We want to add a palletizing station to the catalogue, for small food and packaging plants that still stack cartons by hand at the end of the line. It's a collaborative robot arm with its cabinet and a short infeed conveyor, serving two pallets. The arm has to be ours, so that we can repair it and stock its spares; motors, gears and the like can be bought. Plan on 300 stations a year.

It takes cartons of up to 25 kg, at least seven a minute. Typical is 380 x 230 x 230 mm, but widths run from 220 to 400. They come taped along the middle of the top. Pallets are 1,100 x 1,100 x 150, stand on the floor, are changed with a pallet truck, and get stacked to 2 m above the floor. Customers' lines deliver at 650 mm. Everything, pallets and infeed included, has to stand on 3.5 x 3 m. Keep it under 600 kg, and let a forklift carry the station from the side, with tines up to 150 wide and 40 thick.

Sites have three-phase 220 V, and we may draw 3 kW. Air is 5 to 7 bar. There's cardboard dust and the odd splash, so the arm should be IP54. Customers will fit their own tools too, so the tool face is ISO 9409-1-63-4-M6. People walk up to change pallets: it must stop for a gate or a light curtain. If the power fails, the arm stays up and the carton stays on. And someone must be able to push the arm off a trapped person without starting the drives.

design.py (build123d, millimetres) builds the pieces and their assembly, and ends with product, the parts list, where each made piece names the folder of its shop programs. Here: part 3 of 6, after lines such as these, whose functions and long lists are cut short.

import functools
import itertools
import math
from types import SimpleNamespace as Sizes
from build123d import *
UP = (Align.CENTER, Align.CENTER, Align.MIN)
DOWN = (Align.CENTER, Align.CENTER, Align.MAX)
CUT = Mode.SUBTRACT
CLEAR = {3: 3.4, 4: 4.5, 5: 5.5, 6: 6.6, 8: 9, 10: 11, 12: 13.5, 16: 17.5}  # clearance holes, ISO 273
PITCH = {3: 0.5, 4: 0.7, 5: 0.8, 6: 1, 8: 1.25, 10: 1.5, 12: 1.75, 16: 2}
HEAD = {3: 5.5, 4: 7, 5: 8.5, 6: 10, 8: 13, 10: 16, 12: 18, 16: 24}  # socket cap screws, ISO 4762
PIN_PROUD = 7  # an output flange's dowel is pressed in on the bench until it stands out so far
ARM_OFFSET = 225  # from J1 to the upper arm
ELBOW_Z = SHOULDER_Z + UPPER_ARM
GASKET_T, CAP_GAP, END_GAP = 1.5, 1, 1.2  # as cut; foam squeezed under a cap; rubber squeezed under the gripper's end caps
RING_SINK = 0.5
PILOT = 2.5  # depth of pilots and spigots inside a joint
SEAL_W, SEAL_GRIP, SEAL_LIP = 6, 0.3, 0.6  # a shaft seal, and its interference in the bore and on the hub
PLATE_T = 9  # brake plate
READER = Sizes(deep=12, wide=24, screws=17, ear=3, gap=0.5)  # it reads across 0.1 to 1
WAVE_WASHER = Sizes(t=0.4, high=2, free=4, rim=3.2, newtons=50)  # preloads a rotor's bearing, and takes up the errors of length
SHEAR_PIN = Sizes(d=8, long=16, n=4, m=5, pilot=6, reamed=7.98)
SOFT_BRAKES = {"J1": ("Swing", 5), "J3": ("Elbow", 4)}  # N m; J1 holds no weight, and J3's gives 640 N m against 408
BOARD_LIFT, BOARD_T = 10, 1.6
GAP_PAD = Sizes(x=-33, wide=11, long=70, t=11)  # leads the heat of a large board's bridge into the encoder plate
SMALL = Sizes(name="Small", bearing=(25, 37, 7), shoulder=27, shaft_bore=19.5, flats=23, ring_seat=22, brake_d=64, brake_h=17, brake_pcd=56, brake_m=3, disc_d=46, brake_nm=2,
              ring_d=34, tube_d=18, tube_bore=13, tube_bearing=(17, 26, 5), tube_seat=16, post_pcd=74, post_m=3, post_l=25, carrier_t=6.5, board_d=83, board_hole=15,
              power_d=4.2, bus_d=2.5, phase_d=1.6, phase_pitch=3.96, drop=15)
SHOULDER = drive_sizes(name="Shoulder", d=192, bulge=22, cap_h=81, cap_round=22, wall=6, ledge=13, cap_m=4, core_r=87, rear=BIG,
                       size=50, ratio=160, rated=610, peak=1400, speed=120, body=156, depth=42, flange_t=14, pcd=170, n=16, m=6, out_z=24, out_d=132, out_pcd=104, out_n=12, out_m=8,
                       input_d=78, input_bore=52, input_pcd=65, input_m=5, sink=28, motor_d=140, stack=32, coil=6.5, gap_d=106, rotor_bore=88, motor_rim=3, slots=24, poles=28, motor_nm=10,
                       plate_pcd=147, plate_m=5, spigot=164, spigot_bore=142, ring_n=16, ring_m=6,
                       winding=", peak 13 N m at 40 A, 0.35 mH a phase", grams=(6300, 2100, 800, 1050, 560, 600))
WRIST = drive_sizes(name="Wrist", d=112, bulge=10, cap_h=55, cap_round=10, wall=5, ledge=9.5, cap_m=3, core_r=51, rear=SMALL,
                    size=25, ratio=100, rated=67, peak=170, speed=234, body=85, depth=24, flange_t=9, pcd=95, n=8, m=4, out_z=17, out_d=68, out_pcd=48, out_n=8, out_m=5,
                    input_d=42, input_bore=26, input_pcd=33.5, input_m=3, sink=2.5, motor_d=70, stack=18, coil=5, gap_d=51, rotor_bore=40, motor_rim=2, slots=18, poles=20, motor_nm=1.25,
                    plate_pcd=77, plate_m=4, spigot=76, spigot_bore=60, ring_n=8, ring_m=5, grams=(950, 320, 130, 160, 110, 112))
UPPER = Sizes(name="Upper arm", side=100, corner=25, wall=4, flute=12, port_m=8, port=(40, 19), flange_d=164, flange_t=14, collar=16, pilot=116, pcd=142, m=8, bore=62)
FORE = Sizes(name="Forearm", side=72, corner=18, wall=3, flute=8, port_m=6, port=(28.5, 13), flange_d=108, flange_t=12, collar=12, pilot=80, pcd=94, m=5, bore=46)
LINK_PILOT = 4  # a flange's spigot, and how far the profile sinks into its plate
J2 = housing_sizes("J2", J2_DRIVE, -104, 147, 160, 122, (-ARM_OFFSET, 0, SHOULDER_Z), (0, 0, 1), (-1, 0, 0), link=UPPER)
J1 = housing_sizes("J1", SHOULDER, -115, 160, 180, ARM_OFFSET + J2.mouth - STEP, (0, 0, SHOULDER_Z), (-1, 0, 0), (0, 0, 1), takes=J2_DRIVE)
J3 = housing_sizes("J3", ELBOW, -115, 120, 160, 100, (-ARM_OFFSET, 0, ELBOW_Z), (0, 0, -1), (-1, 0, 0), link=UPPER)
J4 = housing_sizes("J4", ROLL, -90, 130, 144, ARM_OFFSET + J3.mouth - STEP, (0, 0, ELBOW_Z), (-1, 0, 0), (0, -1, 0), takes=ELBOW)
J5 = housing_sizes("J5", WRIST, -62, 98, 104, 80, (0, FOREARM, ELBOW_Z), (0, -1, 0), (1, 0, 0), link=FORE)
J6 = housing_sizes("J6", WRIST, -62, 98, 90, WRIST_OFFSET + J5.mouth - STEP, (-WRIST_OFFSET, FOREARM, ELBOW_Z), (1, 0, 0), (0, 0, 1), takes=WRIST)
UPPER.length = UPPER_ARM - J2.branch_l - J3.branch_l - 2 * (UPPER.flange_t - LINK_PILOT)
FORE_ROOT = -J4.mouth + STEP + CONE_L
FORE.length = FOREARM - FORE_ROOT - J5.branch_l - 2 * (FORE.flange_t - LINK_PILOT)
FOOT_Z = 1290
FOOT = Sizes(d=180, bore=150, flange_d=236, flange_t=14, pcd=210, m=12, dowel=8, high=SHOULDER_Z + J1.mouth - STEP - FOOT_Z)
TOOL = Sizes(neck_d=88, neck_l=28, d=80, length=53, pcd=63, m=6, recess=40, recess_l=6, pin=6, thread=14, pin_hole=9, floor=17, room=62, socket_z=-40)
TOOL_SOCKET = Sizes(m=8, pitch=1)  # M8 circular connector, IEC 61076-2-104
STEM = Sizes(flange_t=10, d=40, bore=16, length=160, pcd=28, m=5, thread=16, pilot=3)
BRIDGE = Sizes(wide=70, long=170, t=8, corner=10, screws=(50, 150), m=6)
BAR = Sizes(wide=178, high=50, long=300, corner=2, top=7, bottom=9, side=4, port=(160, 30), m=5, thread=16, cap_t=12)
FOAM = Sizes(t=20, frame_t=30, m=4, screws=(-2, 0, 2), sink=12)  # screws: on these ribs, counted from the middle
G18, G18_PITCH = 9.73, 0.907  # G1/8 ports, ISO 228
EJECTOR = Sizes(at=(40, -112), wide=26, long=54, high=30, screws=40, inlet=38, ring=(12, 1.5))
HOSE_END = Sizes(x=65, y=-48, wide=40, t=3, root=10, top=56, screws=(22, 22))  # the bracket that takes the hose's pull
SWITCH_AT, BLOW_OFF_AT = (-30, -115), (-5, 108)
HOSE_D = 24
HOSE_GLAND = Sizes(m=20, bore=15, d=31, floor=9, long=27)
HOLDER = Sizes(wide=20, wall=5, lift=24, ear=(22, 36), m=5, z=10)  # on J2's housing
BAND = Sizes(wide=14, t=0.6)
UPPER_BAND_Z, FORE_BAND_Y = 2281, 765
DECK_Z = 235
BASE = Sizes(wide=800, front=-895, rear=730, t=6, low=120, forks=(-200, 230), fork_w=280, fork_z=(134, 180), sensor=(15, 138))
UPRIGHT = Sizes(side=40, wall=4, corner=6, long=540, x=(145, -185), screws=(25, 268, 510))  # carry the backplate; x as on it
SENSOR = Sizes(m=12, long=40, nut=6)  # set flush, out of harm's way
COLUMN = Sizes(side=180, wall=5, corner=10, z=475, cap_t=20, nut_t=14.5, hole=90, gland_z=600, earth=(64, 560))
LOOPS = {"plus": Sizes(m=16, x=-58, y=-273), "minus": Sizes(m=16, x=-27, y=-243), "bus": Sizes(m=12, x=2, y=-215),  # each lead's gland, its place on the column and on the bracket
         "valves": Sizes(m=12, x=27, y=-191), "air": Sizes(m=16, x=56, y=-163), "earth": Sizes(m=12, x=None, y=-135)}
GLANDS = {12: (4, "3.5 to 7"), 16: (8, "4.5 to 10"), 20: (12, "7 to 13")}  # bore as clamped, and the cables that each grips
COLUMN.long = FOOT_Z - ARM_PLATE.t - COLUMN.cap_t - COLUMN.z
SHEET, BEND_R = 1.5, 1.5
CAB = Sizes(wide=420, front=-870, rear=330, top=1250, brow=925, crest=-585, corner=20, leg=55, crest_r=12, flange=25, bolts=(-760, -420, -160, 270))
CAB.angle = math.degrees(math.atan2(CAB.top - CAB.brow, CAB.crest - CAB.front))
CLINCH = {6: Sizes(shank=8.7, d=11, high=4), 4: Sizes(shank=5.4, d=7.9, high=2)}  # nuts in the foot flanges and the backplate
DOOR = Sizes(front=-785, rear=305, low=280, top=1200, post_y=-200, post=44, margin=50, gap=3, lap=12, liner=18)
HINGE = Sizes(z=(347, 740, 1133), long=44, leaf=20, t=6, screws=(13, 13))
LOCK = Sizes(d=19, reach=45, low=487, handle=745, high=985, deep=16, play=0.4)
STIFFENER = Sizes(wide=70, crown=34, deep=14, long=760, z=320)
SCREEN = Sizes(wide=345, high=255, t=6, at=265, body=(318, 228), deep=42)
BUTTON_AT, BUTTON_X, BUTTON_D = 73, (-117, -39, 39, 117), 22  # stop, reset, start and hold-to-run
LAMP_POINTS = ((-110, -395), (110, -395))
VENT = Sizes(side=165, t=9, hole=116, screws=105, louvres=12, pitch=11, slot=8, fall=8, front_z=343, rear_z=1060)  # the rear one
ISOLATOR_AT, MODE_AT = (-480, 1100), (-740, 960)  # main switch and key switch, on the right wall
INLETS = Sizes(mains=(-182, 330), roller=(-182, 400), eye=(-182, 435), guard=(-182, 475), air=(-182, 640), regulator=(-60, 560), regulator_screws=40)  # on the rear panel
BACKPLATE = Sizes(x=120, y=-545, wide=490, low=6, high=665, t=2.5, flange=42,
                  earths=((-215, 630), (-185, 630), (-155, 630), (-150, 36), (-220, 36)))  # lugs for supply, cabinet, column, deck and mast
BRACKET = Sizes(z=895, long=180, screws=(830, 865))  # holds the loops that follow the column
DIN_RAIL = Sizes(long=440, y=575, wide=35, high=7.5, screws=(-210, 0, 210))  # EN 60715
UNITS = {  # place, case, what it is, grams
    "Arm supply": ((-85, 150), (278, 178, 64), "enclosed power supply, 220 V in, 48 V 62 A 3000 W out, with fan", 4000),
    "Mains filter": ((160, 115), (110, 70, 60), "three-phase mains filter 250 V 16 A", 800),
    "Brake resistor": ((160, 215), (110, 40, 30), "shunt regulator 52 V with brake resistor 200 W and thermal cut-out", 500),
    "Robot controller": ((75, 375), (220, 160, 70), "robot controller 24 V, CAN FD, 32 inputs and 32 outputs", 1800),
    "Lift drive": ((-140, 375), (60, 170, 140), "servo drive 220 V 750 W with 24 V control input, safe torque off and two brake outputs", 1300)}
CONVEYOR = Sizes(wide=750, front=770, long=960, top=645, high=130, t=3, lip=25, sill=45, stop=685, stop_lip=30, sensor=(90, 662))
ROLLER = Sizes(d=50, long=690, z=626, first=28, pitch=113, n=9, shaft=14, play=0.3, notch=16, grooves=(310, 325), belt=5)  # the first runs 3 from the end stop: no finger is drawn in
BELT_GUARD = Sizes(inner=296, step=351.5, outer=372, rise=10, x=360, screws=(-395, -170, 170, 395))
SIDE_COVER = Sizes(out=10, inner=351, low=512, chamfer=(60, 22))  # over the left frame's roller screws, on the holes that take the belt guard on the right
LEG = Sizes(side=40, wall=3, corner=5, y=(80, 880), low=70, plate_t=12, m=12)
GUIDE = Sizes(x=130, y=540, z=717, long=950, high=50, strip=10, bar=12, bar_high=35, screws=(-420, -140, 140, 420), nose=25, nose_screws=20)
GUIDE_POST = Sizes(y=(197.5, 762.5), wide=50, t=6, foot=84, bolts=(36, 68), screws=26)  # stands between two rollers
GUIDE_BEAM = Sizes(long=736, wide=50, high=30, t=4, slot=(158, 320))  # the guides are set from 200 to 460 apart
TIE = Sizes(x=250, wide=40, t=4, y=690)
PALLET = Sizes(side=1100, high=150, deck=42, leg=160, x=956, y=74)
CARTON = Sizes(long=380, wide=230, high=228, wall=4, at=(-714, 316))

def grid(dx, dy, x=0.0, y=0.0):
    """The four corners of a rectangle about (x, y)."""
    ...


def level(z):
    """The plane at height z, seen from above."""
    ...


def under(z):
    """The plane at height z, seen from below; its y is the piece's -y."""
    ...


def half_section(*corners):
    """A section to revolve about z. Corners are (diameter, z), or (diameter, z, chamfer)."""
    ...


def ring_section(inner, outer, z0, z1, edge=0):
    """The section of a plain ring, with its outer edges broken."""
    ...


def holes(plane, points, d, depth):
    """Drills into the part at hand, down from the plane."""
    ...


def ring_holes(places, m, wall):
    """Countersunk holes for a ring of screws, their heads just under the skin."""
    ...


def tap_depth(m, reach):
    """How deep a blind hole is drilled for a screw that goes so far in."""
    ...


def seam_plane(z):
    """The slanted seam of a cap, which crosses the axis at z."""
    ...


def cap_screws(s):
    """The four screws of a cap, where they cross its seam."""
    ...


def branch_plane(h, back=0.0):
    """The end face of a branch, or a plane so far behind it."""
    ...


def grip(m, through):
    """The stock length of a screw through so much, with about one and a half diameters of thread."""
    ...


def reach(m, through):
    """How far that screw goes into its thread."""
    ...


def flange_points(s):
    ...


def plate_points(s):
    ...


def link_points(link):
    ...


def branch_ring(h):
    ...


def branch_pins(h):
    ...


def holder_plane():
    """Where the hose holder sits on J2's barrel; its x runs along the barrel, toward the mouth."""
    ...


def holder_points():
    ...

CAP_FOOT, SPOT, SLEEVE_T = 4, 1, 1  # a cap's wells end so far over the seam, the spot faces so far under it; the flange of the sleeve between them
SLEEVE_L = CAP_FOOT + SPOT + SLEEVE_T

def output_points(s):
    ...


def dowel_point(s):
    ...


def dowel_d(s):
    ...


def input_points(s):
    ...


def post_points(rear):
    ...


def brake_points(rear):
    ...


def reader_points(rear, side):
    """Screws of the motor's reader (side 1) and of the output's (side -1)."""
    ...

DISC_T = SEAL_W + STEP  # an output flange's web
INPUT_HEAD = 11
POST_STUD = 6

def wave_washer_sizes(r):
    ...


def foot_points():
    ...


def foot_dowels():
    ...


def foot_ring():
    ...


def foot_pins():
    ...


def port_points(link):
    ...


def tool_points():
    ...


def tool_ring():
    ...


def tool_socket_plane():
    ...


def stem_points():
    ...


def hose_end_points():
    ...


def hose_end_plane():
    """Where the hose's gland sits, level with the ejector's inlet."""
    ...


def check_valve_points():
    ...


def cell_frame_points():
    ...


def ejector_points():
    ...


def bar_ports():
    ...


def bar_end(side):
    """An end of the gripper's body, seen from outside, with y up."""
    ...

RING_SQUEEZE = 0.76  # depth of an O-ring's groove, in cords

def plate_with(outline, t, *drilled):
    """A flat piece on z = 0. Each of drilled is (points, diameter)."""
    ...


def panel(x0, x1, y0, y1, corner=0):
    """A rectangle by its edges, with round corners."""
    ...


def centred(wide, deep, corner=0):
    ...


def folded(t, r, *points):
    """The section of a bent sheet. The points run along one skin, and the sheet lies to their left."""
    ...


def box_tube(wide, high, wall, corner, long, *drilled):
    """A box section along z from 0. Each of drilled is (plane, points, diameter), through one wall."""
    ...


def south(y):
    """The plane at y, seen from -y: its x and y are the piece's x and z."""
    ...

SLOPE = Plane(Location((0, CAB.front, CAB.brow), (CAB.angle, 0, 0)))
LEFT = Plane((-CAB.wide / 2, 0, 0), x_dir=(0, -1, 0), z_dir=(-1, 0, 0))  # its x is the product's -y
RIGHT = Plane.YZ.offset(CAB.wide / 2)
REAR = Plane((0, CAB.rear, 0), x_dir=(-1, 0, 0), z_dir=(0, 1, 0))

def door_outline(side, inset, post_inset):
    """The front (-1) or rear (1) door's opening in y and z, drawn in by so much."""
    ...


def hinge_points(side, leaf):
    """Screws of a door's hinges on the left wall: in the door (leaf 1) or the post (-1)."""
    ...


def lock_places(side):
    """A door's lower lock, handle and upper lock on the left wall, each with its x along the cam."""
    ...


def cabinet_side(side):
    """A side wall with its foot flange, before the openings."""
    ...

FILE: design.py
def make_right_wall():
    with BuildPart() as wall:
        add(cabinet_side(1))
        holes(RIGHT, [ISOLATOR_AT, MODE_AT], BUTTON_D + 0.4, SHEET)
    return wall.part


def vent_holes(plane, z):
    holes(plane, [(0, z)], VENT.hole, SHEET)
    holes(plane, grid(VENT.screws, VENT.screws, y=z), CLEAR[4], SHEET)


def make_front_wall():
    half, leg = CAB.wide / 2, CAB.front + CAB.leg
    with BuildPart(mode=Mode.PRIVATE) as block:
        extrude(level(DECK_Z) * panel(-half, half, CAB.front, leg + 2 * CAB.corner, CAB.corner), CAB.top - DECK_Z, dir=(0, 0, 1))
        split(bisect_by=south(leg), keep=Keep.TOP)
        split(bisect_by=SLOPE.offset(-SHEET), keep=Keep.BOTTOM)
    with BuildPart() as wall:
        add(Solid.thicken(Shell([f for f in block.faces() if abs(f.normal_at().Z) < 0.01 and f.normal_at().Y < 0.01]), -SHEET))
        vent_holes(south(CAB.front), VENT.front_z)
    return wall.part


def regulator_points():
    x, z = INLETS.regulator
    return [(x + side * INLETS.regulator_screws / 2, z) for side in (-1, 1)]


def make_rear_wall():
    with BuildPart() as wall:
        extrude(REAR * panel(-CAB.wide / 2, CAB.wide / 2, DECK_Z, CAB.top - SHEET), SHEET, dir=(0, -1, 0))
        vent_holes(REAR, VENT.rear_z)
        for points, d in (([INLETS.mains], 20.4), ([INLETS.air, INLETS.guard], 16.4), ([INLETS.roller, INLETS.eye], 12.4), (regulator_points(), CLEAR[5])):
            holes(REAR, points, d, SHEET)
    return wall.part


def screen_points():
    return grid(SCREEN.wide - 12, SCREEN.high - 60, y=SCREEN.at)


def make_roof():
    with BuildPart() as roof:
        extrude(Plane.YZ * folded(SHEET, CAB.crest_r, (CAB.rear, CAB.top), (CAB.crest, CAB.top), (CAB.front, CAB.brow)), CAB.wide / 2, both=True)
        fillet([e for e in roof.edges() if e.center().Y < CAB.front + SHEET and e.length < 2 * SHEET], CAB.corner + 2)
        extrude(level(CAB.top) * centred(COLUMN.side + 10, COLUMN.side + 10, COLUMN.corner + 5), SHEET, dir=(0, 0, -1), mode=CUT)
        extrude(SLOPE * Pos(0, SCREEN.at) * centred(SCREEN.body[0] + 2, SCREEN.body[1] + 2, 2), SHEET, dir=-SLOPE.z_dir, mode=CUT)
        holes(SLOPE, screen_points(), CLEAR[4], SHEET)
        holes(SLOPE, [(x, BUTTON_AT) for x in BUTTON_X], BUTTON_D + 0.4, SHEET)
        holes(level(CAB.top), LAMP_POINTS, BUTTON_D + 0.4, SHEET)
    return roof.part


def make_door_frame():
    """Lies behind the left wall: the doors close on it, and their cams grip behind it."""
    at = Plane.YZ.offset(SHEET - CAB.wide / 2)
    with BuildPart() as frame:
        for side in (-1, 1):
            extrude(at * door_outline(side, -DOOR.liner, -DOOR.post), SHEET, dir=(1, 0, 0))
        for side in (-1, 1):
            extrude(at * door_outline(side, DOOR.lap, 0), SHEET, dir=(1, 0, 0), mode=CUT)
            holes(LEFT, hinge_points(side, -1), CLEAR[5], 2 * SHEET)
    return frame.part


def make_door(side):
    with BuildPart() as door:
        extrude(Plane.YZ.offset(-CAB.wide / 2) * door_outline(side, DOOR.gap, DOOR.gap), SHEET, dir=(1, 0, 0))
        holes(LEFT, hinge_points(side, 1), CLEAR[5], SHEET)
        for place in lock_places(side):
            holes(Plane(place), [(0, 0)], LOCK.d + 0.3, SHEET)
    return door.part


def make_door_stiffener():
    s = STIFFENER
    top, root = s.crown / 2 - s.deep / 2, s.crown / 2 + s.deep / 2
    with BuildPart() as hat:
        extrude(folded(SHEET, BEND_R, (-s.wide / 2, 0), (-root, 0), (-top, s.deep), (top, s.deep), (root, 0), (s.wide / 2, 0)), s.long, dir=(0, 0, 1))
    return hat.part


def make_hinge_leaf(side):
    """The pin runs along y, a leaf's thickness above z = 0. The door's leaf (1) has the middle knuckle, the post's (-1) the outer two and the pin."""
    h, middle = HINGE, HINGE.long / 2
    with BuildPart() as leaf:
        extrude(panel(*sorted((side * 1.5, side * h.leaf)), -middle, middle, 2), h.t, dir=(0, 0, 1))
        with Locations(Location((0, 0, h.t), (90, 0, 0))):
            Cylinder(h.t - 0.2, h.long, mode=CUT)
        with Locations(Location((0, 0, h.t), (90, 0, 0))), Locations(*([(0, 0, 0)] if side > 0 else [(0, 0, k * 0.75 * middle) for k in (-1, 1)])):
            wide = middle - 0.2 if side > 0 else middle / 2
            Cylinder(h.t - 0.5, wide)
            with Locations((side * h.t / 2, -h.t / 2, 0)):
                Box(h.t, h.t, wide)
        with Locations(Location((0, 0, h.t), (90, 0, 0))):
            Cylinder(2.5 + 0.05 * (side > 0), h.long, mode=CUT if side > 0 else Mode.ADD)
        holes(level(h.t), [(side * h.screws[0], k * h.screws[1]) for k in (-1, 1)], 5, h.t)
    return leaf.part


def make_lock_barrel(handle):
    with BuildPart() as barrel:
        if handle:
            extrude(centred(28, 100, 5), 5, dir=(0, 0, 1))
            holes(level(5), [(0, 0)], 14.1, 5)
        else:
            revolve(half_section((14.1, 0), (27, 0), (27, 4, 1.5), (14.1, 4)), Axis.Z)
        revolve(ring_section(14.1, LOCK.d, -LOCK.deep, 0), Axis.Z)
    return barrel.part


def make_lock_plug():
    with BuildPart() as plug:
        revolve(half_section((0, -LOCK.deep - 0.1), (14, -LOCK.deep - 0.1), (14, 4), (0, 4)), Axis.Z)
        with Locations((0, 0, 4)):
            Box(2, 9, 4, align=DOWN, mode=CUT)
        with Locations((0, 0, -LOCK.deep)):
            Box(8, 8, 3, align=DOWN)
        holes(under(-LOCK.deep - 3), [(0, 0)], 5, 10)
    return plug.part


def make_lock_cam():
    back, catch = -LOCK.deep - 3.1, -2 * SHEET - 3 - LOCK.play
    with BuildPart() as cam:
        extrude(Plane.XZ * folded(3, 1, (-10, back), (20, back), (28, catch), (LOCK.reach - 2, catch)), 9, both=True)
        Box(8.1, 8.1, 2 * LOCK.deep, align=DOWN, mode=CUT)
    return cam.part


def make_touchscreen():
    with BuildPart() as screen:
        extrude(centred(SCREEN.wide, SCREEN.high, 6), SCREEN.t, dir=(0, 0, 1))
        chamfer(screen.edges().group_by(Axis.Z)[-1], 1.5)
        extrude(level(SCREEN.t) * centred(306, 230), 0.5, dir=(0, 0, -1), mode=CUT)  # the glass, 15 inches
        extrude(centred(*SCREEN.body, 2), SCREEN.deep, dir=(0, 0, -1))
        holes(under(0), [(x, y - SCREEN.at) for x, y in screen_points()], 4, SCREEN.t - 1)
    return screen.part


def make_panel_head(*outline):
    """A button, lamp base or knob with a 22 mm threaded barrel; the outline gives what stands in front of the panel."""
    with BuildPart() as head:
        revolve(half_section((0, -24), (BUTTON_D, -24), (BUTTON_D, 0), *outline, (0, outline[-1][1])), Axis.Z)
    return head.part


def make_push_button():
    return make_panel_head((28, 0), (28, 3, 1), (19, 3), (19, 4.5))


def make_stop_button():
    return make_panel_head((28, 0), (28, 12), (18, 12), (18, 18), (40, 20), (40, 26), (32, 31), (16, 33))


def make_lamp_base():
    return make_panel_head((50, 0), (50, 16, 2))


def make_lamp_dome():
    with BuildPart() as dome:
        Sphere(22, arc_size1=0, align=UP)
    return dome.part


def make_isolator_knob():
    with BuildPart() as knob:
        add(make_panel_head((46, 0), (46, 10, 2)))
        Box(12, 52, 28, align=UP)
    return knob.part


def make_mode_switch():
    """Its key is out."""
    with BuildPart() as switch:
        add(make_panel_head((28, 0), (28, 12, 2), (17, 12), (17, 14)))
        with Locations((0, 0, 14)):
            Box(2, 9, 10, align=DOWN, mode=CUT)
    return switch.part


def make_contact_block(wide, high, deep):
    """Its collar screws onto a 22 mm barrel, and bears on the panel's back at z = 0."""
    with BuildPart() as block:
        Cylinder(15, 12, align=UP)
        with Locations((0, 0, 12)):
            Box(wide, high, deep, align=UP)
        holes(under(0), [(0, 0)], BUTTON_D, 24)
    return block.part


def make_vent_grille():
    with BuildPart() as grille:
        extrude(centred(VENT.side, VENT.side, 6), VENT.t, dir=(0, 0, 1))
        chamfer(grille.edges().group_by(Axis.Z)[-1], 4)
        with BuildSketch(Plane.YZ):  # the louvres slope down and outward
            with GridLocations(VENT.pitch, 0, VENT.louvres, 1):
                low = (VENT.fall - VENT.slot) / 2
                Polygon((low, 0), (low + VENT.slot, 0), (-low, VENT.t), (-low - VENT.slot, VENT.t), align=None)
        extrude(amount=VENT.side / 2 - 16, both=True, mode=CUT)
        with Locations(*grid(VENT.screws, VENT.screws)):
            Box(14, 18, VENT.t, align=UP)
        holes(level(VENT.t), grid(VENT.screws, VENT.screws), CLEAR[4], VENT.t)
        holes(level(VENT.t), grid(VENT.screws, VENT.screws), 8.5, 3)
    return grille.part


def make_fan():
    with BuildPart() as fan:
        extrude(centred(120, 120, 6), 25, dir=(0, 0, 1))
        holes(level(25), [(0, 0)], VENT.hole, 25)
        Cylinder(22, 25, align=UP)
        with Locations((0, 0, 11)), PolarLocations(37, 7):
            Box(36, 26, 1.5, rotation=(35, 0, 0))
        with Locations((0, 0, 22)), PolarLocations(40, 4, 45):
            Box(42, 4, 3, align=UP)
        holes(level(25), grid(VENT.screws, VENT.screws), 4, 25)
    return fan.part


def make_filter_regulator():
    """Its bracket lies on z = 0, and y is up."""
    with BuildPart() as regulator:
        Box(60, 24, 3, align=UP)
        with Locations((0, -32, 0)):
            Box(50, 44, 54, align=UP)
        with Locations(Location((0, -54, 29), (90, 0, 0))):
            Cylinder(21, 70, align=UP)  # bowl
        with Locations(Location((0, -10, 34), (-90, 0, 0))):
            Cylinder(13, 44, align=UP)  # knob
        with Locations((0, -32, 54)):
            Cylinder(20, 16, align=UP)  # gauge
        holes(level(3), [(side * INLETS.regulator_screws / 2, 0) for side in (-1, 1)], CLEAR[5], 3)
    return regulator.part


# ================================================================ Electrics

EAR = 3  # the mounting flange of a unit on the backplate


def unit_points(case, at=(0, 0)):
    return grid(case[0] - 24, case[1] + 16, *at)

def backplate_nuts():
    return [p for at, case, *_ in UNITS.values() for p in unit_points(case, at)] + [(x, DIN_RAIL.y) for x in DIN_RAIL.screws]


def backplate_bolts():
    return [(x, y) for x in UPRIGHT.x for y in UPRIGHT.screws]


def make_backplate():
    b, half = BACKPLATE, BACKPLATE.wide / 2
    with BuildPart() as plate:
        extrude(south(b.low) * folded(b.t, b.t, (half, -b.flange), (half, 0), (-half, 0), (-half, -b.flange)), b.high - b.low, dir=(0, 1, 0))
        holes(level(0), backplate_nuts(), CLINCH[4].shank, b.t)
        holes(level(0), [*b.earths, *backplate_bolts()], CLEAR[6], b.t)
        holes(Plane.YZ.offset(b.t - half), [(z - DECK_Z, -BRACKET_X + b.x) for z in BRACKET.screws], CLINCH[4].shank, b.t)
    return plate.part


BRACKET_X, BRACKET_Y = BACKPLATE.x + 24, BACKPLATE.y + BACKPLATE.wide / 2


def make_loop_bracket():
    b, t = BRACKET, BACKPLATE.t
    with BuildPart() as bracket:
        extrude(Plane.YZ.offset(BRACKET_X) * folded(t, t, (BRACKET_Y + b.long, b.z), (BRACKET_Y, b.z), (BRACKET_Y, b.screws[0] - 12)), 20, both=True)
        holes(south(BRACKET_Y), [(BRACKET_X, z) for z in b.screws], CLEAR[4], t)
        for loop in LOOPS.values():
            holes(level(b.z), [(BRACKET_X, loop.y)], loop.m + 0.4, t)
    return bracket.part


def make_unit(case):
    """A case on a mounting flange, with vents, and terminals along its upper edge."""
    wide, high, deep = case
    with BuildPart() as unit:
        Box(wide, high + 30, EAR, align=UP)
        Box(wide, high, deep, align=UP)
        with Locations((0, high / 2, deep)):
            Box(wide - 12, 30, 14, mode=CUT)
        with Locations((0, -6, deep)), GridLocations(12, 0, int(wide / 16), 1):
            Box(4, 0.4 * high, 3, mode=CUT)
        holes(level(EAR), unit_points(case), CLEAR[4], EAR)
    return unit.part


def make_din_rail():
    r = DIN_RAIL
    with BuildPart() as rail:
        extrude(Plane.YZ * folded(1, 0.5, (-r.wide / 2, r.high - 1), (-13.5, r.high - 1), (-13.5, 0), (13.5, 0), (13.5, r.high - 1), (r.wide / 2, r.high - 1)), r.long / 2, both=True)
        holes(level(1), [(x, 0) for x in r.screws], 5.2, 1)
    return rail.part


def make_rail_unit(case):
    """Two sprung catches in its foot snap behind the lips of the rail."""
    wide, high, deep = case
    with BuildPart() as unit:
        with BuildSketch(Plane.YZ):
            add(panel(-high / 2, high / 2, 4, 0.7 * deep))
            add(panel(-22, 22, 4, deep))
            lip, seat = DIN_RAIL.wide / 2, DIN_RAIL.high
            Polygon((lip + 0.3, 4), (lip - 0.6, seat - 1), (lip, seat - 1), (lip, seat), (-lip, seat), (-lip, seat - 1), (0.6 - lip, seat - 1), (-lip - 0.3, 4), align=None, mode=CUT)
            with Locations((-lip + 0.5, seat + 7), (lip - 0.5, seat + 7)):
                Rectangle(1, 14, mode=CUT)
            with Locations((-lip - 2, seat + 4), (lip + 2, seat + 4)):
                Rectangle(1, 20, mode=CUT)
        extrude(amount=wide / 2, both=True)
    return unit.part


# ================================================================ Conveyor, pallets and cartons. The conveyor's y runs from its end stop.

FRAME_LOW = CONVEYOR.top - CONVEYOR.high
LEG.x = CONVEYOR.wide / 2 - CONVEYOR.sill + LEG.side / 2
LEG.long, LEG.tie_long = FRAME_LOW - LEG.low, 2 * LEG.x - LEG.side
ROLLER.half = CONVEYOR.wide / 2 - CONVEYOR.t - ROLLER.play


def roller_ys():
    return [ROLLER.first + k * ROLLER.pitch for k in range(ROLLER.n)]


def make_conveyor_frame():
    """A channel about its middle, with the web's outside on x = 0; it serves either side."""
    c = CONVEYOR
    with BuildPart() as frame:
        extrude(Plane.XZ * folded(c.t, c.t, (-c.sill, FRAME_LOW), (0, FRAME_LOW), (0, c.top), (-c.lip, c.top)), c.long / 2, both=True)
        holes(Plane.YZ, [(y - c.long / 2, ROLLER.z) for y in roller_ys()], CLEAR[8], c.t)
        with Locations(*[(-c.lip, y - c.long / 2, c.top) for y in roller_ys()]):  # any one roller tilts out through these
            Box(2 * (c.lip - 2 * c.t - 1), ROLLER.notch, c.t, align=DOWN, mode=CUT)
        holes(level(c.top), [(BELT_GUARD.x - c.wide / 2, y) for y in BELT_GUARD.screws], 5, c.t)
    return frame.part


def guard_points():
    return [(BELT_GUARD.x, y) for y in BELT_GUARD.screws]


def make_belt_guard():
    """Lies on the right frame's lip, and reaches over the belts."""
    g, seat = BELT_GUARD, CONVEYOR.top
    with BuildPart() as guard:
        extrude(Plane.XZ * folded(SHEET, BEND_R, (g.inner, seat + g.rise), (g.step - SHEET, seat + g.rise), (g.step - SHEET, seat), (g.outer, seat)), CONVEYOR.long / 2 - 1, both=True)
        holes(level(seat + SHEET), guard_points(), CLEAR[5], SHEET)
    return guard.part


def side_cover_points():
    return [(-x, y) for x, y in guard_points()]


def make_side_cover():
    """Lies on the left frame's lip, and hangs down outside its web."""
    s, c = SIDE_COVER, CONVEYOR
    face, end, (along, up) = -c.wide / 2 - s.out, c.long / 2, s.chamfer
    with BuildPart() as cover:
        extrude(Plane.XZ * folded(SHEET, BEND_R, (face, s.low), (face, c.top), (-s.inner, c.top)), end, both=True)
        with BuildSketch(Plane.YZ):
            Polygon((end - along, s.low), (end, s.low), (end, s.low + up), align=None)
        extrude(amount=-c.wide, mode=CUT)
        holes(level(c.top + SHEET), side_cover_points(), CLEAR[5], SHEET)
    return cover.part


def make_end_stop():
    """A channel; the cartons meet its back."""
    c = CONVEYOR
    with BuildPart() as stop:
        extrude(Plane.YZ * folded(c.t, c.t, (-c.stop_lip, FRAME_LOW), (0, FRAME_LOW), (0, c.stop), (-c.stop_lip, c.stop)), c.wide / 2, both=True)
        holes(south(-c.t), [c.sensor], SENSOR.m, c.t)
    return stop.part


def make_conveyor_leg():
    return box_tube(LEG.side, LEG.side, LEG.wall, LEG.corner, LEG.long)


def make_leg_tie():
    return box_tube(LEG.side, LEG.side, LEG.wall, LEG.corner, LEG.tie_long)


def make_leg_plate():
    return plate_with(centred(LEG.side, LEG.side, LEG.corner), LEG.plate_t, ([(0, 0)], LEG.m))


def make_docking_strap():
    return plate_with(panel(-TIE.wide / 2, TIE.wide / 2, TIE.y - 20, CONVEYOR.front + LEG.y[0] + 10, 8), TIE.t, ([(0, TIE.y)], 8))


GUIDE_BEAM.top = FRAME_LOW + CONVEYOR.t + GUIDE_BEAM.high
GUIDE.t = GUIDE.strip + GUIDE.bar
GUIDE_FACE = Plane((0, 0, 0), x_dir=(0, 1, 0), z_dir=(-1, 0, 0))  # a guide is drawn about the middle of this face, with x outward


def make_guide_beam():
    """A channel across the sills, under a gap between two rollers."""
    b, half = GUIDE_BEAM, GUIDE_BEAM.wide / 2
    with BuildPart() as beam:
        extrude(Plane.YZ * folded(b.t, b.t, (half, b.top - b.high), (half, b.top), (-half, b.top), (-half, b.top - b.high)), b.long / 2, both=True)
        with BuildSketch(level(b.top)):
            for side in (-1, 1):
                SlotCenterPoint((side * sum(b.slot) / 2, 0), (side * b.slot[1], 0), CLEAR[8])
        extrude(amount=-b.t, mode=CUT)
    return beam.part


def post_bolts():
    return [(x, 0) for x in GUIDE_POST.bolts]


def post_screws(y, z):
    return [(y + side * GUIDE_POST.screws / 2, z) for side in (-1, 1)]


def make_guide_post():
    p, seat = GUIDE_POST, GUIDE_BEAM.top
    with BuildPart() as post:
        extrude(Plane.XZ * folded(p.t, p.t, (0, GUIDE.z + GUIDE.bar_high / 2), (0, seat), (p.foot, seat)), p.wide / 2, both=True)
        holes(level(seat + p.t), post_bolts(), CLEAR[8], p.t)
        holes(Plane.YZ.offset(p.t), post_screws(0, GUIDE.z), CLEAR[8], p.t)
    return post.part


def strip_places():
    return [GUIDE_FACE.location * Pos(y, 0) for y in GUIDE.screws]


def nose_points():
    return [(GUIDE.strip + GUIDE.bar / 2, side * GUIDE.nose_screws / 2) for side in (-1, 1)]


def guide_ends():
    """The frames of a guide's two noses, each with y away from the bar."""
    return Pos(0, GUIDE.long / 2), Location((0, -GUIDE.long / 2, 0), (180, 0, 0))


def guide_bar_taps():
    """Each is (plane, points, thread, depth)."""
    back = Plane.YZ.offset(GUIDE.t)
    return [(back, [(y, 0) for y in GUIDE.screws], 5, GUIDE.bar), (back, [p for y in GUIDE_POST.y for p in post_screws(y - GUIDE.y, 0)], 8, GUIDE.bar),
            *[(Plane(end * Rot(-90, 0, 0)), nose_points(), 4, tap_depth(4, 6)) for end in guide_ends()]]


def make_guide_bar():
    with BuildPart() as bar:
        extrude(panel(GUIDE.strip, GUIDE.t, -GUIDE.long / 2, GUIDE.long / 2), GUIDE.bar_high / 2, both=True)
        for tapped in guide_bar_taps():
            holes(*tapped)
    return bar.part


def make_guide_strip():
    """Short of the noses, since it grows when warm."""
    with BuildPart() as strip:
        extrude(panel(0, GUIDE.strip, 1 - GUIDE.long / 2, GUIDE.long / 2 - 1), GUIDE.high / 2, both=True)
        ring_holes(strip_places(), 5, GUIDE.strip)
    return strip.part


def make_guide_nose():
    """Leads a carton in between the guides."""
    g = GUIDE
    with BuildPart() as nose:
        with BuildSketch():
            Polygon((0, 0), (g.t, 0), (g.t, g.nose), (8, g.nose), (0, 4), align=None)
        extrude(amount=g.high / 2, both=True)
        end = Plane(Location((0, g.nose, 0), (-90, 0, 0)))
        holes(end, nose_points(), CLEAR[4], g.nose)
        holes(end, nose_points(), HEAD[4] + 1, 6)
    return nose.part


def make_roller_shaft():
    with BuildPart() as shaft:
        Cylinder(ROLLER.shaft / 2, 2 * ROLLER.half)
        for end in (level(ROLLER.half), under(-ROLLER.half)):
            holes(end, [(0, 0)], 8, 16)
    return shaft.part


def make_roller_shell():
    """With its bearing heads, and two grooves for the belts."""
    r, half = ROLLER, ROLLER.long / 2
    grooves = [c for z in r.grooves for c in ((r.d, z - 3), (r.d - 12, z - 3), (r.d - 12, z + 3), (r.d, z + 3))]
    with BuildPart() as shell:
        revolve(half_section((r.shaft + 0.1, -half), (r.d, -half, 1), *grooves, (r.d, half, 1), (r.shaft + 0.1, half)), Axis.Z)
    return shell.part


def make_pallet():
    p = PALLET
    with BuildPart() as pallet:
        extrude(centred(p.side, p.side, 25), p.high, dir=(0, 0, 1))
        with BuildSketch(Plane.XZ, mode=Mode.PRIVATE) as entries:  # for the forks
            with GridLocations((p.side - p.leg) / 2, 0, 2, 1):
                RectangleRounded((p.side - 3 * p.leg) / 2, 2 * (p.high - p.deck), 25)
        for plane in (Plane.XZ, Plane.YZ):
            extrude(plane * entries.sketch_local, p.side, both=True, mode=CUT)
    return pallet.part


def make_carton():
    with BuildPart() as carton:
        Box(CARTON.long - 3, CARTON.wide - 3, CARTON.high, align=UP)
        offset(amount=-CARTON.wall, mode=CUT)
        with Locations((0, 0, CARTON.high)):  # where the flaps meet
            Box(CARTON.long, 2, 2, align=DOWN, mode=CUT)
    return carton.part


# ================================================================ Layout: where each copy stands, on which body, and how it goes in

PIECES, PLACES, BODIES, JOINS = {}, {}, {"frame": []}, []
JOINT_LIST, COUPLES, DRIVE_LIST, STOPS, CABLES, REAMED_TOGETHER = [], [], [], [], [], []
GREY, CABINET_GREY, BLACK, BRIGHT = "#b4b8bb paint", "#b0b2ac paint", "black paint", "aluminium"
ANODISED_BLACK = "#18181a anodised"
SCREW_NAMES = {"ISO4762": "Cap screw", "ISO7380": "Button screw", "ISO10642": "Countersunk screw", "ISO4026": "Set screw"}
HERE = Location()


def made(name, material, finish, **more):
    PIECES[name] = {"folder": name.lower().replace(" ", "_"), "material": material, "finish": finish, **more}
    return name


def bought(name, sold_as, material, finish, grams, **more):
    PIECES[name] = {"bought": sold_as, "material": material, "finish": finish, "grams": grams, **more}
    return name


def standard(name, sold_as):
    PIECES[name] = {"bought": sold_as}
    return name


def threads(plane, points, d, depth, male=False, pitch=None):
    """Threads that run down from a plane."""
    return [{"male": male, "d": d, "pitch": pitch or PITCH[d], "from": spot(plane.location, *p, 0), "to": spot(plane.location, *p, -depth)} for p in points]


def spot(frame, x=0.0, y=0.0, z=0.0):
    return [round(v, 3) for v in (frame * Pos(x, y, z)).position]


def way(frame, x=0.0, y=0.0, z=1.0):
    return [round(v, 5) for v in ((frame * Pos(x, y, z)).position - frame.position).normalized()]


def spread(frame, plane, points):
    return [frame * plane.location * Pos(*p) for p in points]


def put(piece, body, *places):
    """Sets copies of a piece on a body, and gives their names."""
    first = len(PLACES.setdefault(piece, []))
    PLACES[piece] += places
    names = [f"{piece}-{first + k + 1}" for k in range(len(places))]
    BODIES.setdefault(body, []).extend(names)
    return names


def step(copies, direction, travel=60):
    return {"put": copies, "from": list(direction), "travel": travel}


def group(name, steps, direction, travel):
    """Builds the steps aside, then puts them in as one."""
    return [{"group": name, "steps": steps}, step(["@" + name], direction, travel)]


def join(kind, first, *others):
    JOINS.extend([one, first[0], kind] for copies in others for one in copies)


def screws(m, length, body, places, kind="ISO4762", aside=None, lift=5, locked=True):
    """Sets screws, and gives the steps that drive them. Where the straight way is short, aside gives the move by which each is brought there."""
    lock = ", thread lock" if locked else ""  # a dry patch on the thread, which also seals it
    names = put(standard(f"{SCREW_NAMES[kind]} M{m}x{length}{lock}", f"{kind} M{m}x{length}"), body, *places)
    steps = {}
    for name, place in zip(names, places):
        steps.setdefault((tuple(way(place)), aside and tuple(aside(place))), []).append(name)
    return [{"put": copies, "path": [[v * (length + lift) for v in direction], list(move)]} if move else step(copies, direction, length + lift) for (direction, move), copies in steps.items()]


def bolt(m, through, body, places, **more):
    return screws(m, grip(m, through), body, places, **more)


def screw_ring(s, body, places):
    return screws(s.ring_m, 20 if s.ring_m == 6 else 16, body, [p * Pos(0, 0, -RING_SINK) for p in places], "ISO10642")


def shear_pins(host, s, body, places):
    """Tight in the wall of the piece host and in the spigot of the joint, size s, that has just gone into it: the two were reamed together."""
    if not places:
        return []
    sold_as = f"pull dowel ISO 8735 {SHEAR_PIN.d} x {SHEAR_PIN.long}, hardened, tapped M{SHEAR_PIN.m}"
    pins = put(bought("Pull dowel", sold_as, "bearing steel", "bright steel", 5), body, *[p * Pos(0, 0, -RING_SINK) for p in places])
    flange = f"{s.name} output flange"
    REAMED_TOGETHER.append([host, flange])
    for copy in (f"{host}-1", f"{flange}-{len(PLACES[flange])}"):
        join("press", [copy], pins)
    return [step([pin], way(place), SHEAR_PIN.long + 5) for pin, place in zip(pins, places)]


def dowels(d, length, body, places):
    return put(standard(f"Dowel {d}x{length}", f"ISO2338 {d}x{length}"), body, *places)


def gland(name, m, body, at, sheet=None):
    """A gland in a tapped wall, or with its lock nut in a sheet."""
    sold_as = f"conduit gland M{m} x 1.5, for {HOSE_D} mm hose" if "Hose" in name else f"cable gland M{m} x 1.5, cable {GLANDS[m][1]} mm"
    shell = put(bought(name, sold_as, "PA6", "black plastic", m, threads=threads(level(0), [(0, 0)], m, 8, True, 1.5)), body, at)
    if not sheet:
        return [step(shell, way(at), 12)]
    nut = bought(f"Gland nut M{m}", f"gland lock nut M{m} x 1.5", "PA6", "black plastic", 3, threads=threads(level(5), [(0, 0)], m, 5, pitch=1.5))
    return [step(shell, way(at), 12), step(put(nut, body, at * Pos(0, 0, -sheet - 5)), way(at, z=-1), 10)]


def hinge(name, on, moves, frame, **more):
    JOINT_LIST.append({"name": name, "type": "hinge", "on": on, "moves": moves, "at": spot(frame), "axis": way(frame), **more})


def bearing(name, sizes, at, inner_body, outer_body):
    d, outer, wide = sizes
    sold_as, grams = f"thin section bearing {d} x {outer} x {wide}, radial, C3", round((outer**2 - d**2) * wide * 0.0042)
    return [put(bought(f"{name} {ring} ring", sold_as, "bearing steel", "bright steel", share * grams), body, at) for ring, body, share in (("inner", inner_body, 0.4), ("outer", outer_body, 0.6))]


def lay_joint(h, case, out, travel):
    """One joint as it is built on the bench. Its housing is on the body case, its output flange on the body out."""
    s, r, at, rotor = h.drive, h.drive.rear, h.drive_at, f"{h.axis} rotor"
    back, front, z = way(at), way(at, z=-1), lambda height: at * Pos(0, 0, height)
    motor = f"frameless torque motor {s.motor_d} x {s.stack}, bore {s.rotor_bore}, {s.motor_nm} N m, 48 V{s.winding}"
    reducer = f"strain wave reducer, hollow unit {s.size}, {s.ratio} to 1, {s.gear_rated} N m, peak {s.gear_peak} N m, high-torque series, with crossed roller bearing"
    # The reducers are the slim units that arm makers order, round gears of 2.54 mm pitch diameter a size; a catalogue unit has a wider flange
    brake_name, brake_nm = SOFT_BRAKES.get(h.axis, (r.name, r.brake_nm))
    brake = f"spring-applied brake {brake_nm} N m, 24 V, hollow bore {r.bearing[0]}, {r.brake_d} x {r.brake_h}"
    commutating = f"magnetic encoder ring and reader {r.ring_d}, absolute 17 bit in one turn, SSI"  # gives the rotor's angle at power-up, with the brake still shut
    absolute = f"magnetic encoder ring and reader {r.ring_d}, absolute 18 bit, with a turn counter that needs no battery"

    housing = put(made(f"{h.axis} housing", "aluminium A356", GREY), case, h.at)
    stack = put(bought(f"{s.name} motor stator", motor, "laminated silicon steel", "steel", s.grams[3]), case, at)
    windings = put(bought(f"{s.name} motor windings", motor, "copper, potted", "copper", s.grams[4]), case, at)
    magnets = put(bought(f"{s.name} motor rotor", motor, "steel ring with neodymium magnets", "nickel", s.grams[5]), rotor, at)
    gear = put(bought(f"{s.name} reducer housing", reducer, "alloy steel", "blackened steel", s.grams[0]), case, at)
    output = put(bought(f"{s.name} reducer output", reducer, "bearing steel", "bright steel", s.grams[1], threads=threads(under(-s.out_z), output_points(s), s.out_m, reach(s.out_m, DISC_T) + 2)), out, at)
    wave = put(bought(f"{s.name} wave generator", reducer, "alloy steel", "bright steel", s.grams[2], threads=threads(level(s.input_end), input_points(s), s.input_m, INPUT_HEAD - 1)), rotor, at)
    shaft = put(made(f"{s.name} rotor shaft", "alloy steel 42CrMo4", "blackened steel"), rotor, at)
    seal = put(bought(f"{s.name} shaft seal", f"rotary shaft seal {s.hub_d} x {s.seal_bore} x {SEAL_W}, NBR", "rubber NBR", "black rubber", round(s.d / 5)), case, at)
    pin = dowels(dowel_d(s), 16, out, spread(at, under(PIN_PROUD - s.out_z), dowel_point(s)))
    flange = put(made(f"{s.name} output flange", "aluminium 7075-T6", "#b4b8bb anodised aluminium"), out, at)
    tube = put(made(f"{s.name} cable tube", "aluminium 6061-T6", BRIGHT), out, at)
    inner, outer = bearing(f"{r.name} rotor bearing", r.bearing, z(s.bearing_z), rotor, case)
    plate = put(made(f"{s.name} brake plate", "aluminium 6061-T6", BRIGHT), case, at)
    spring = "wave spring washer for a bearing, {1} x {0} x {2}, free height {3}, {4} N".format(*wave_washer_sizes(r), WAVE_WASHER.t, WAVE_WASHER.free, WAVE_WASHER.newtons)
    preload = put(bought(f"{r.name} wave washer", spring, "spring steel", "bright steel", round(r.bearing[1] / 34, 1), flexible=True), case, z(s.brake_z - WAVE_WASHER.high))
    posts = put(bought(f"{r.name} standoff", f"male-female hexagon standoff M{r.post_m} x {r.post_l} + {POST_STUD}, brass", "brass", "brass", round(r.post_l * r.post_m**2 / 45),
                       threads=threads(level(0), [(0, 0)], r.post_m, POST_STUD, True) + threads(level(r.post_l), [(0, 0)], r.post_m, 10)), case, *spread(at, level(s.brake_z), post_points(r)))
    coil = put(bought(f"{brake_name} brake body", brake, "mild steel S235", "zinc steel", round(r.brake_d**2 * r.brake_h / 300)), case, z(s.brake_z))
    disc = put(bought(f"{brake_name} brake disc", brake, "steel hub with linings", "black linings", r.disc_d), rotor, z(s.brake_z))
    motor_ring = put(bought(f"{r.name} motor encoder ring", commutating, "mild steel S235", "black magnetic rim on steel", r.ring_d - 10), rotor, z(s.motor_ring_z))
    tube_inner, tube_outer = bearing(f"{r.name} tube bearing", r.tube_bearing, z(s.carrier_z), out, case)
    carrier = put(made(f"{r.name} encoder plate", "aluminium 6061-T6", BRIGHT), case, z(s.carrier_z))
    reader_y = reader_points(r, 1)[0][1]
    motor_reader = put(bought(f"{r.name} motor encoder reader", commutating, "zinc die casting", "green plastic", 6), case, at * Location((0, reader_y, s.carrier_z), (0, 180, 0)))
    out_ring = put(bought(f"{r.name} output encoder ring", absolute, "mild steel S235", "black magnetic rim on steel", r.ring_d), out, z(s.out_ring_z))
    out_reader = put(bought(f"{r.name} output encoder reader", absolute, "zinc die casting", "green plastic", 6), case, at * Location((0, -reader_y, s.carrier_top), (0, 0, 180)))
    spacers = put(bought(f"{r.name} board spacer", f"aluminium spacer M{r.post_m} x {BOARD_LIFT}", "aluminium", BRIGHT, 1), case, *spread(at, level(s.carrier_top), post_points(r)))
    board = put(made(f"{r.name} drive board", "FR4", "green"), case, z(s.board_z))
    seam = h.at * seam_plane(h.seam).location
    gasket = put(made(f"{s.name} cap gasket", "foam", "black rubber"), case, seam)  # closed-cell EPDM
    wells = spread(h.at, level(h.seam + CAP_FOOT), cap_screws(s))
    sleeves = put(bought(f"Cap sleeve M{s.cap_m}", f"flanged compression limiter for M{s.cap_m}, {SLEEVE_L} long", "brass", "nickel", 0.2 * s.cap_m), case, *wells)
    cooling = []
    if r is not SMALL:
        pad = put(bought("Gap pad", f"self-adhesive thermal gap pad {GAP_PAD.long} x {GAP_PAD.wide} x {GAP_PAD.t}, 6 W/m K", "silicone rubber", "grey rubber", 25), case, at * Pos(GAP_PAD.x, 0, s.carrier_top))
        join("glue", carrier, pad)
        cooling.append(step(pad, back, 100))
    cap = put(made(f"{s.name} cap", "PC-ABS", "black plastic"), case, h.at * Pos(0, 0, h.seam))

    for kind, first, second in (("glue", housing, stack), ("glue", shaft, magnets), ("press", housing, seal), ("press", flange, pin), ("glue", flange, tube), ("press", shaft, inner),
                                ("glue", shaft, motor_ring), ("press", tube, tube_inner), ("glue", tube, out_ring)):
        join(kind, first, second)
    h.case, h.out = case, out
    base, moving = (out, case) if h in (J1, J2) else (case, out)
    hinge(h.axis, base, moving, h.at * Rot(180 * (h in (J2, J3, J4)), 0, 0), range=travel)
    hinge(rotor, case, rotor, at)
    COUPLES.append({"follows": rotor, "drive": h.axis, "ratio": s.ratio * (-1 if h in (J2, J5, J6) else 1), "between": wave + output, "unit": True})
    DRIVE_LIST.append({"joint": h.axis, "by": stack + magnets, "rated": s.rated, "peak": s.peak, "speed": s.speed, "brake": True})

    return [step(housing, back), step(stack + windings, front, s.skirt + s.stack_end + 15),
            *group(f"{h.axis} gear", [step(gear + output + wave, back), *group(f"{h.axis} magnets", [step(shaft, back), step(magnets, back, 100)], back, 40),
                                      *bolt(s.input_m, s.hub_end - s.input_end, rotor, spread(at, level(s.hub_end), input_points(s)))], front, s.skirt + s.carrier_z + 5),
            *bolt(s.m, s.flange_t, case, spread(at, under(-s.flange_t), flange_points(s))), step(seal, front, 15),
            *group(f"{h.axis} output", [step(flange, back), step(pin, back, 20), step(tube, back, 20)], front, s.skirt + s.board_z + 5),
            *bolt(s.out_m, DISC_T, out, spread(at, under(s.rim_z), output_points(s))),
            step(inner + outer, back, 150), step(plate, back, 150), *bolt(s.plate_m, PLATE_T - PILOT, case, spread(at, level(s.brake_z), plate_points(s))), step(posts, back, 150),
            step(preload, back, 150), step(coil + disc, back, 150), *bolt(r.brake_m, r.brake_h - r.brake_m, case, spread(at, level(s.brake_z + r.brake_h - r.brake_m), brake_points(r))),
            step(motor_ring, back, 120), step(tube_inner + tube_outer, back, 120),
            *group(f"{h.axis} encoder", [step(carrier, back), step(motor_reader, front, 15),
                                         *bolt(3, READER.ear, case, spread(at, under(s.carrier_z - READER.ear), reader_points(r, -1)))], back, 120),
            step(out_ring, back, 100), step(out_reader, back, 100), *bolt(3, READER.ear, case, spread(at, level(s.carrier_top + READER.ear), reader_points(r, -1))),
            *cooling, step(spacers, back, 100), step(board, back, 100),
            *screws(r.post_m, 25, case, spread(at, level(s.board_z + BOARD_T), post_points(r))), step(gasket, back, 100), step(cap, back, 100),
            step(sleeves, back, s.cap_h + 40), *bolt(s.cap_m, SLEEVE_L, case, [well * Pos(0, 0, SLEEVE_T) for well in wells], lift=s.cap_h + 30)]


def lay_link(link, body, root, saddle_at):
    """A profile between its two flanges, with the hose's saddle. The frame root stands on the first flange's seat."""
    floor = link.flange_t - LINK_PILOT
    ends = (root, root * Location((0, 0, link.length + 2 * floor), (180, 0, 0)))
    steps = [step(put(made(f"{link.name} profile", "aluminium 6063-T6", ANODISED_BLACK), body, root * Pos(0, 0, floor)), way(root))]
    for end in ends:
        steps += [step(put(made(f"{link.name} flange", "aluminium 6061-T6", ANODISED_BLACK), body, end), way(end, z=-1), 30),
                  *screws(link.port_m, 30, body, spread(end, under(-LINK_PILOT), port_points(link)))]
    saddle = put(made("Hose saddle", "PA12", "black plastic"), body, saddle_at * Location((0, link.side / 2, 0), (-90, 0, 0)))
    band = put(bought(f"{link.name} hose band", f"worm-drive hose clamp, band {BAND.wide} wide, for {link.side + 20} mm", "stainless steel 304", "stainless steel", 35, flexible=True), body, saddle_at)
    join("clamp", band, saddle, steps[0]["put"])
    fixing = [bolt(link.m, link.flange_t, body, spread(end, level(link.flange_t), link_points(link)), lift=link.collar + 5,
                   aside=lambda place: [200 * v for v in way(end, x=(end.inverse() * place).position.X, z=0)]) for end in ends]
    return steps, fixing, [step(saddle, way(saddle_at, y=1, z=0), 20), {"put": band, "in_place": "opened"}]


TOOL_AT = J6.drive_at * Pos(0, 0, WRIST.rim_z)
FACE_AT = TOOL_AT * Pos(0, 0, -TOOL.length)
BAR_AT = FACE_AT * Pos(0, 0, -STEM.length - STEM.pilot - BRIDGE.t)
UPPER_SADDLE = Location((-ARM_OFFSET, 0, UPPER_BAND_Z), (0, 0, 180))
FORE_SADDLE = Location((0, FORE_BAND_Y, ELBOW_Z), (90, 0, 0))
UPWARD, DOWNWARD = (0, 0, 1), (0, 0, -1)


def lay_gripper():
    stub = threads(level(0), [(0, 0)], G18, 7, True, G18_PITCH)
    flange = put(made("Tool flange", "aluminium 6061-T6", BRIGHT), "tool", TOOL_AT)
    socket_at = TOOL_AT * tool_socket_plane().location
    socket = put(bought("Tool socket", "circular connector M8, 8 poles, panel socket, thread M8 x 1", "brass", "nickel", 8,
                        threads=threads(level(0), [(0, 0)], TOOL_SOCKET.m, 8, True, TOOL_SOCKET.pitch)), "tool", socket_at)
    pin = dowels(TOOL.pin, 16, "tool", spread(FACE_AT, under(7), [(TOOL.pcd / 2, 0)]))
    join("press", flange, pin)
    stem = put(made("Gripper stem", "aluminium 6061-T6", BRIGHT), "tool", FACE_AT)
    bridge_at = FACE_AT * Pos(0, 0, -STEM.length)
    bridge = put(made("Gripper bridge", "aluminium 6061-T6", BRIGHT), "tool", bridge_at)
    ported = threads(under(-BAR.high), check_valve_points(), G18, BAR.bottom, pitch=G18_PITCH) + threads(level(0), [EJECTOR.at, SWITCH_AT, BLOW_OFF_AT], G18, BAR.top, pitch=G18_PITCH)
    bar = [step(put(made("Gripper body", "aluminium 6063-T6", BRIGHT, threads=ported), "tool", BAR_AT), UPWARD)]
    for side in (1, -1):
        end = BAR_AT * bar_end(side).location
        bar += [step(put(made("Gripper gasket", "rubber NBR", "black rubber"), "tool", end), way(end), 10),
                step(put(made("Gripper end cap", "aluminium 6061-T6", "#1c2f6e anodised aluminium"), "tool", end * Pos(0, 0, END_GAP)), way(end), 10),
                *screws(BAR.m, 20, "tool", spread(end, level(END_GAP + BAR.cap_t - BAR.m), bar_ports()))]
    underside, valve = BAR_AT * under(-BAR.high).location, "vacuum check valve G1/8 with dust screen, shuts an uncovered cell"
    frame = put(made("Cell frame", "PVC", "#2459b8 plastic"), "tool", underside)
    foam = put(made("Foam pad", "foam", "#2459b8 rubber"), "tool", underside * Pos(0, 0, FOAM.frame_t))  # closed-cell EPDM, self-adhesive: it is peeled off when worn
    join("glue", frame, bar[0]["put"], foam)  # the frame is bedded in elastic sealant; the vacuum presses both joints shut
    bar += [step(put(bought("Check valve", valve, "brass", "nickel", 10, threads=stub), "tool", *spread(underside, level(0), check_valve_points())), DOWNWARD, 15),
            step(frame, DOWNWARD, 15), *bolt(FOAM.m, FOAM.frame_t - FOAM.sink, "tool", spread(underside, level(FOAM.frame_t - FOAM.sink), cell_frame_points()), lift=FOAM.sink + 5),
            step(foam, DOWNWARD, 15),
            step(put(standard("O-ring", "ORING {}x{}".format(*EJECTOR.ring)), "tool", BAR_AT * Pos(*EJECTOR.at, RING_SQUEEZE * EJECTOR.ring[1] / 2)), UPWARD, 15),
            step(put(bought("Ejector", "multistage vacuum ejector with check valve and silencer, 6 bar, 230 L/min", "aluminium", "#1c2f6e anodised aluminium", 140), "tool", BAR_AT * Pos(*EJECTOR.at)), UPWARD, 15),
            *bolt(4, EJECTOR.high, "tool", spread(BAR_AT, level(EJECTOR.high), ejector_points())),
            step(put(bought("Vacuum switch", "vacuum pressure switch 24 V, PNP, G1/8", "brass", "#2a2a6a plastic", 30, threads=stub), "tool", BAR_AT * Pos(*SWITCH_AT)), UPWARD, 15),
            step(put(bought("Blow-off fitting", "push-in fitting G1/8 for 6 mm tube", "brass", "nickel", 12, threads=stub), "tool", BAR_AT * Pos(*BLOW_OFF_AT)), UPWARD, 15)]
    relief = [step(put(made("Hose bracket", "mild steel S235", "zinc steel"), "tool", BAR_AT), UPWARD), *gland("Hose gland", HOSE_GLAND.m, "tool", BAR_AT * hose_end_plane().location, HOSE_END.t)]
    return [*group("tool flange", [step(flange, UPWARD), step(pin, DOWNWARD, 20)], DOWNWARD, 30), *screw_ring(WRIST, "tool", [TOOL_AT * p for p in tool_ring()]),
            step(socket, way(socket_at), 15), step(stem, DOWNWARD, 20),
            *bolt(TOOL.m, STEM.flange_t, "tool", spread(FACE_AT, under(-STEM.flange_t), tool_points())), step(bridge, DOWNWARD, 15),
            *screws(STEM.m, 20, "tool", spread(BAR_AT, under(0.2), stem_points()), "ISO10642"), *group("gripper", bar, DOWNWARD, 60),
            *bolt(BRIDGE.m, BRIDGE.t + STEM.pilot, "tool", spread(bridge_at, level(0), grid(*BRIDGE.screws))), *group("hose end", relief, way(BAR_AT, x=1, z=0), 60),
            *bolt(5, HOSE_END.t, "tool", spread(bridge_at, level(HOSE_END.t), hose_end_points()))]

def lay_arm():
    """From the foot out. Each joint comes tested from the bench."""
    foot_at = Pos(0, 0, FOOT_Z)
    turn = [-360, 360]  # the arm's own travel; the station's zone, which the hose allows, keeps J1 within 150 degrees either way and the wrist within 180
    foot = put(made("Arm foot", "aluminium 6061-T6", GREY), "column", foot_at)
    pins = dowels(FOOT.dowel, 24, "column", spread(foot_at, level(-12), foot_dowels()))
    join("press", ["Arm plate-1"], pins)
    ring_on = lambda h, body: shear_pins(f"{h.axis} housing", h.takes, body, [h.at * p for p in branch_pins(h)]) + screw_ring(h.takes, body, [h.at * p for p in branch_ring(h)])
    upper, upper_screws, upper_clamp = lay_link(UPPER, "upper arm", J2.at * branch_plane(J2).location, UPPER_SADDLE)
    fore, fore_screws, fore_clamp = lay_link(FORE, "forearm", Location((0, FORE_ROOT, ELBOW_Z), (-90, 0, 0)), FORE_SADDLE)
    holder_at = J2.at * holder_plane().location
    return [step(pins, UPWARD, 20), step(foot, UPWARD, 30), *bolt(FOOT.m, FOOT.flange_t, "column", spread(foot_at, level(FOOT.flange_t), foot_points())),
            *group("J1", lay_joint(J1, "shoulder", "column", turn), UPWARD, 40), *shear_pins("Arm foot", SHOULDER, "column", [foot_at * p for p in foot_pins()]),
            *screw_ring(SHOULDER, "column", [foot_at * p for p in foot_ring()]),
            *group("J2", lay_joint(J2, "upper arm", "shoulder", turn), (-1, 0, 0), 40), *ring_on(J1, "shoulder"),
            *group("upper arm link", upper, UPWARD, 40), *upper_screws[0],
            *group("J3", lay_joint(J3, "upper arm", "elbow", [-70, 250]), UPWARD, 40), *upper_screws[1],
            *group("J4", lay_joint(J4, "elbow", "forearm", turn), (1, 0, 0), 40), *ring_on(J4, "elbow"),
            *group("forearm link", fore, (0, 1, 0), 40), *fore_screws[0],
            *group("J5", lay_joint(J5, "forearm", "wrist", turn), (0, 1, 0), 40), *fore_screws[1],
            *group("J6", lay_joint(J6, "wrist", "tool", turn), (-1, 0, 0), 40), *ring_on(J6, "wrist"), *lay_gripper(), *upper_clamp, *fore_clamp,
            step(put(made("Hose holder", "PA12", "black plastic"), "upper arm", holder_at), way(holder_at), 15),
            *bolt(HOLDER.m, HOLDER.wall, "upper arm", spread(holder_at, level(HOLDER.wall), holder_points()))]


STEEL, THIN = "mild steel S235", "steel DC01"
WASHER_T = 1.6


def across(y):
    """A plate that stands across the station, from y on toward the conveyor."""
    return south(y + BASE.t).location


def nuts(m, body, places):
    return put(standard(f"Nut M{m}", f"ISO4032 M{m}"), body, *places)


def washers(m, body, places):
    return put(standard(f"Washer M{m}", f"ISO7089 M{m}"), body, *places)


def lay_feet(name, m, pad, high, points, boss_z, nut_high):
    foot = bought(name, f"levelling foot M{m} x {high - 30}, pad {pad}, bolt-down", "zinc steel", "zinc steel", round(pad**2 / 18), threads=threads(level(high), [(0, 0)], m, high - 30, True))
    feet, locks = put(foot, "frame", *spread(HERE, level(0), points)), nuts(m, "frame", spread(HERE, level(boss_z - nut_high), points))
    return group(name, [step(feet, DOWNWARD), step(locks, UPWARD, high)], DOWNWARD, high)


def sensor(name, at, wall, kind="diffuse"):
    """Screwed into a wall from behind until its lens is flush, and locked there."""
    barrel = bought(name, f"photoelectric sensor M{SENSOR.m}, {kind}, 24 V", "brass", "nickel", 30, threads=threads(level(0), [(0, 0)], SENSOR.m, SENSOR.long, True, 1))
    nut = standard("Sensor nut", f"ISO4035 M{SENSOR.m}x1")
    return [step(put(barrel, "frame", at), way(at, z=-1), wall + 5), step(put(nut, "frame", at * Pos(0, 0, -wall - SENSOR.nut)), way(at, z=-1), SENSOR.long)]
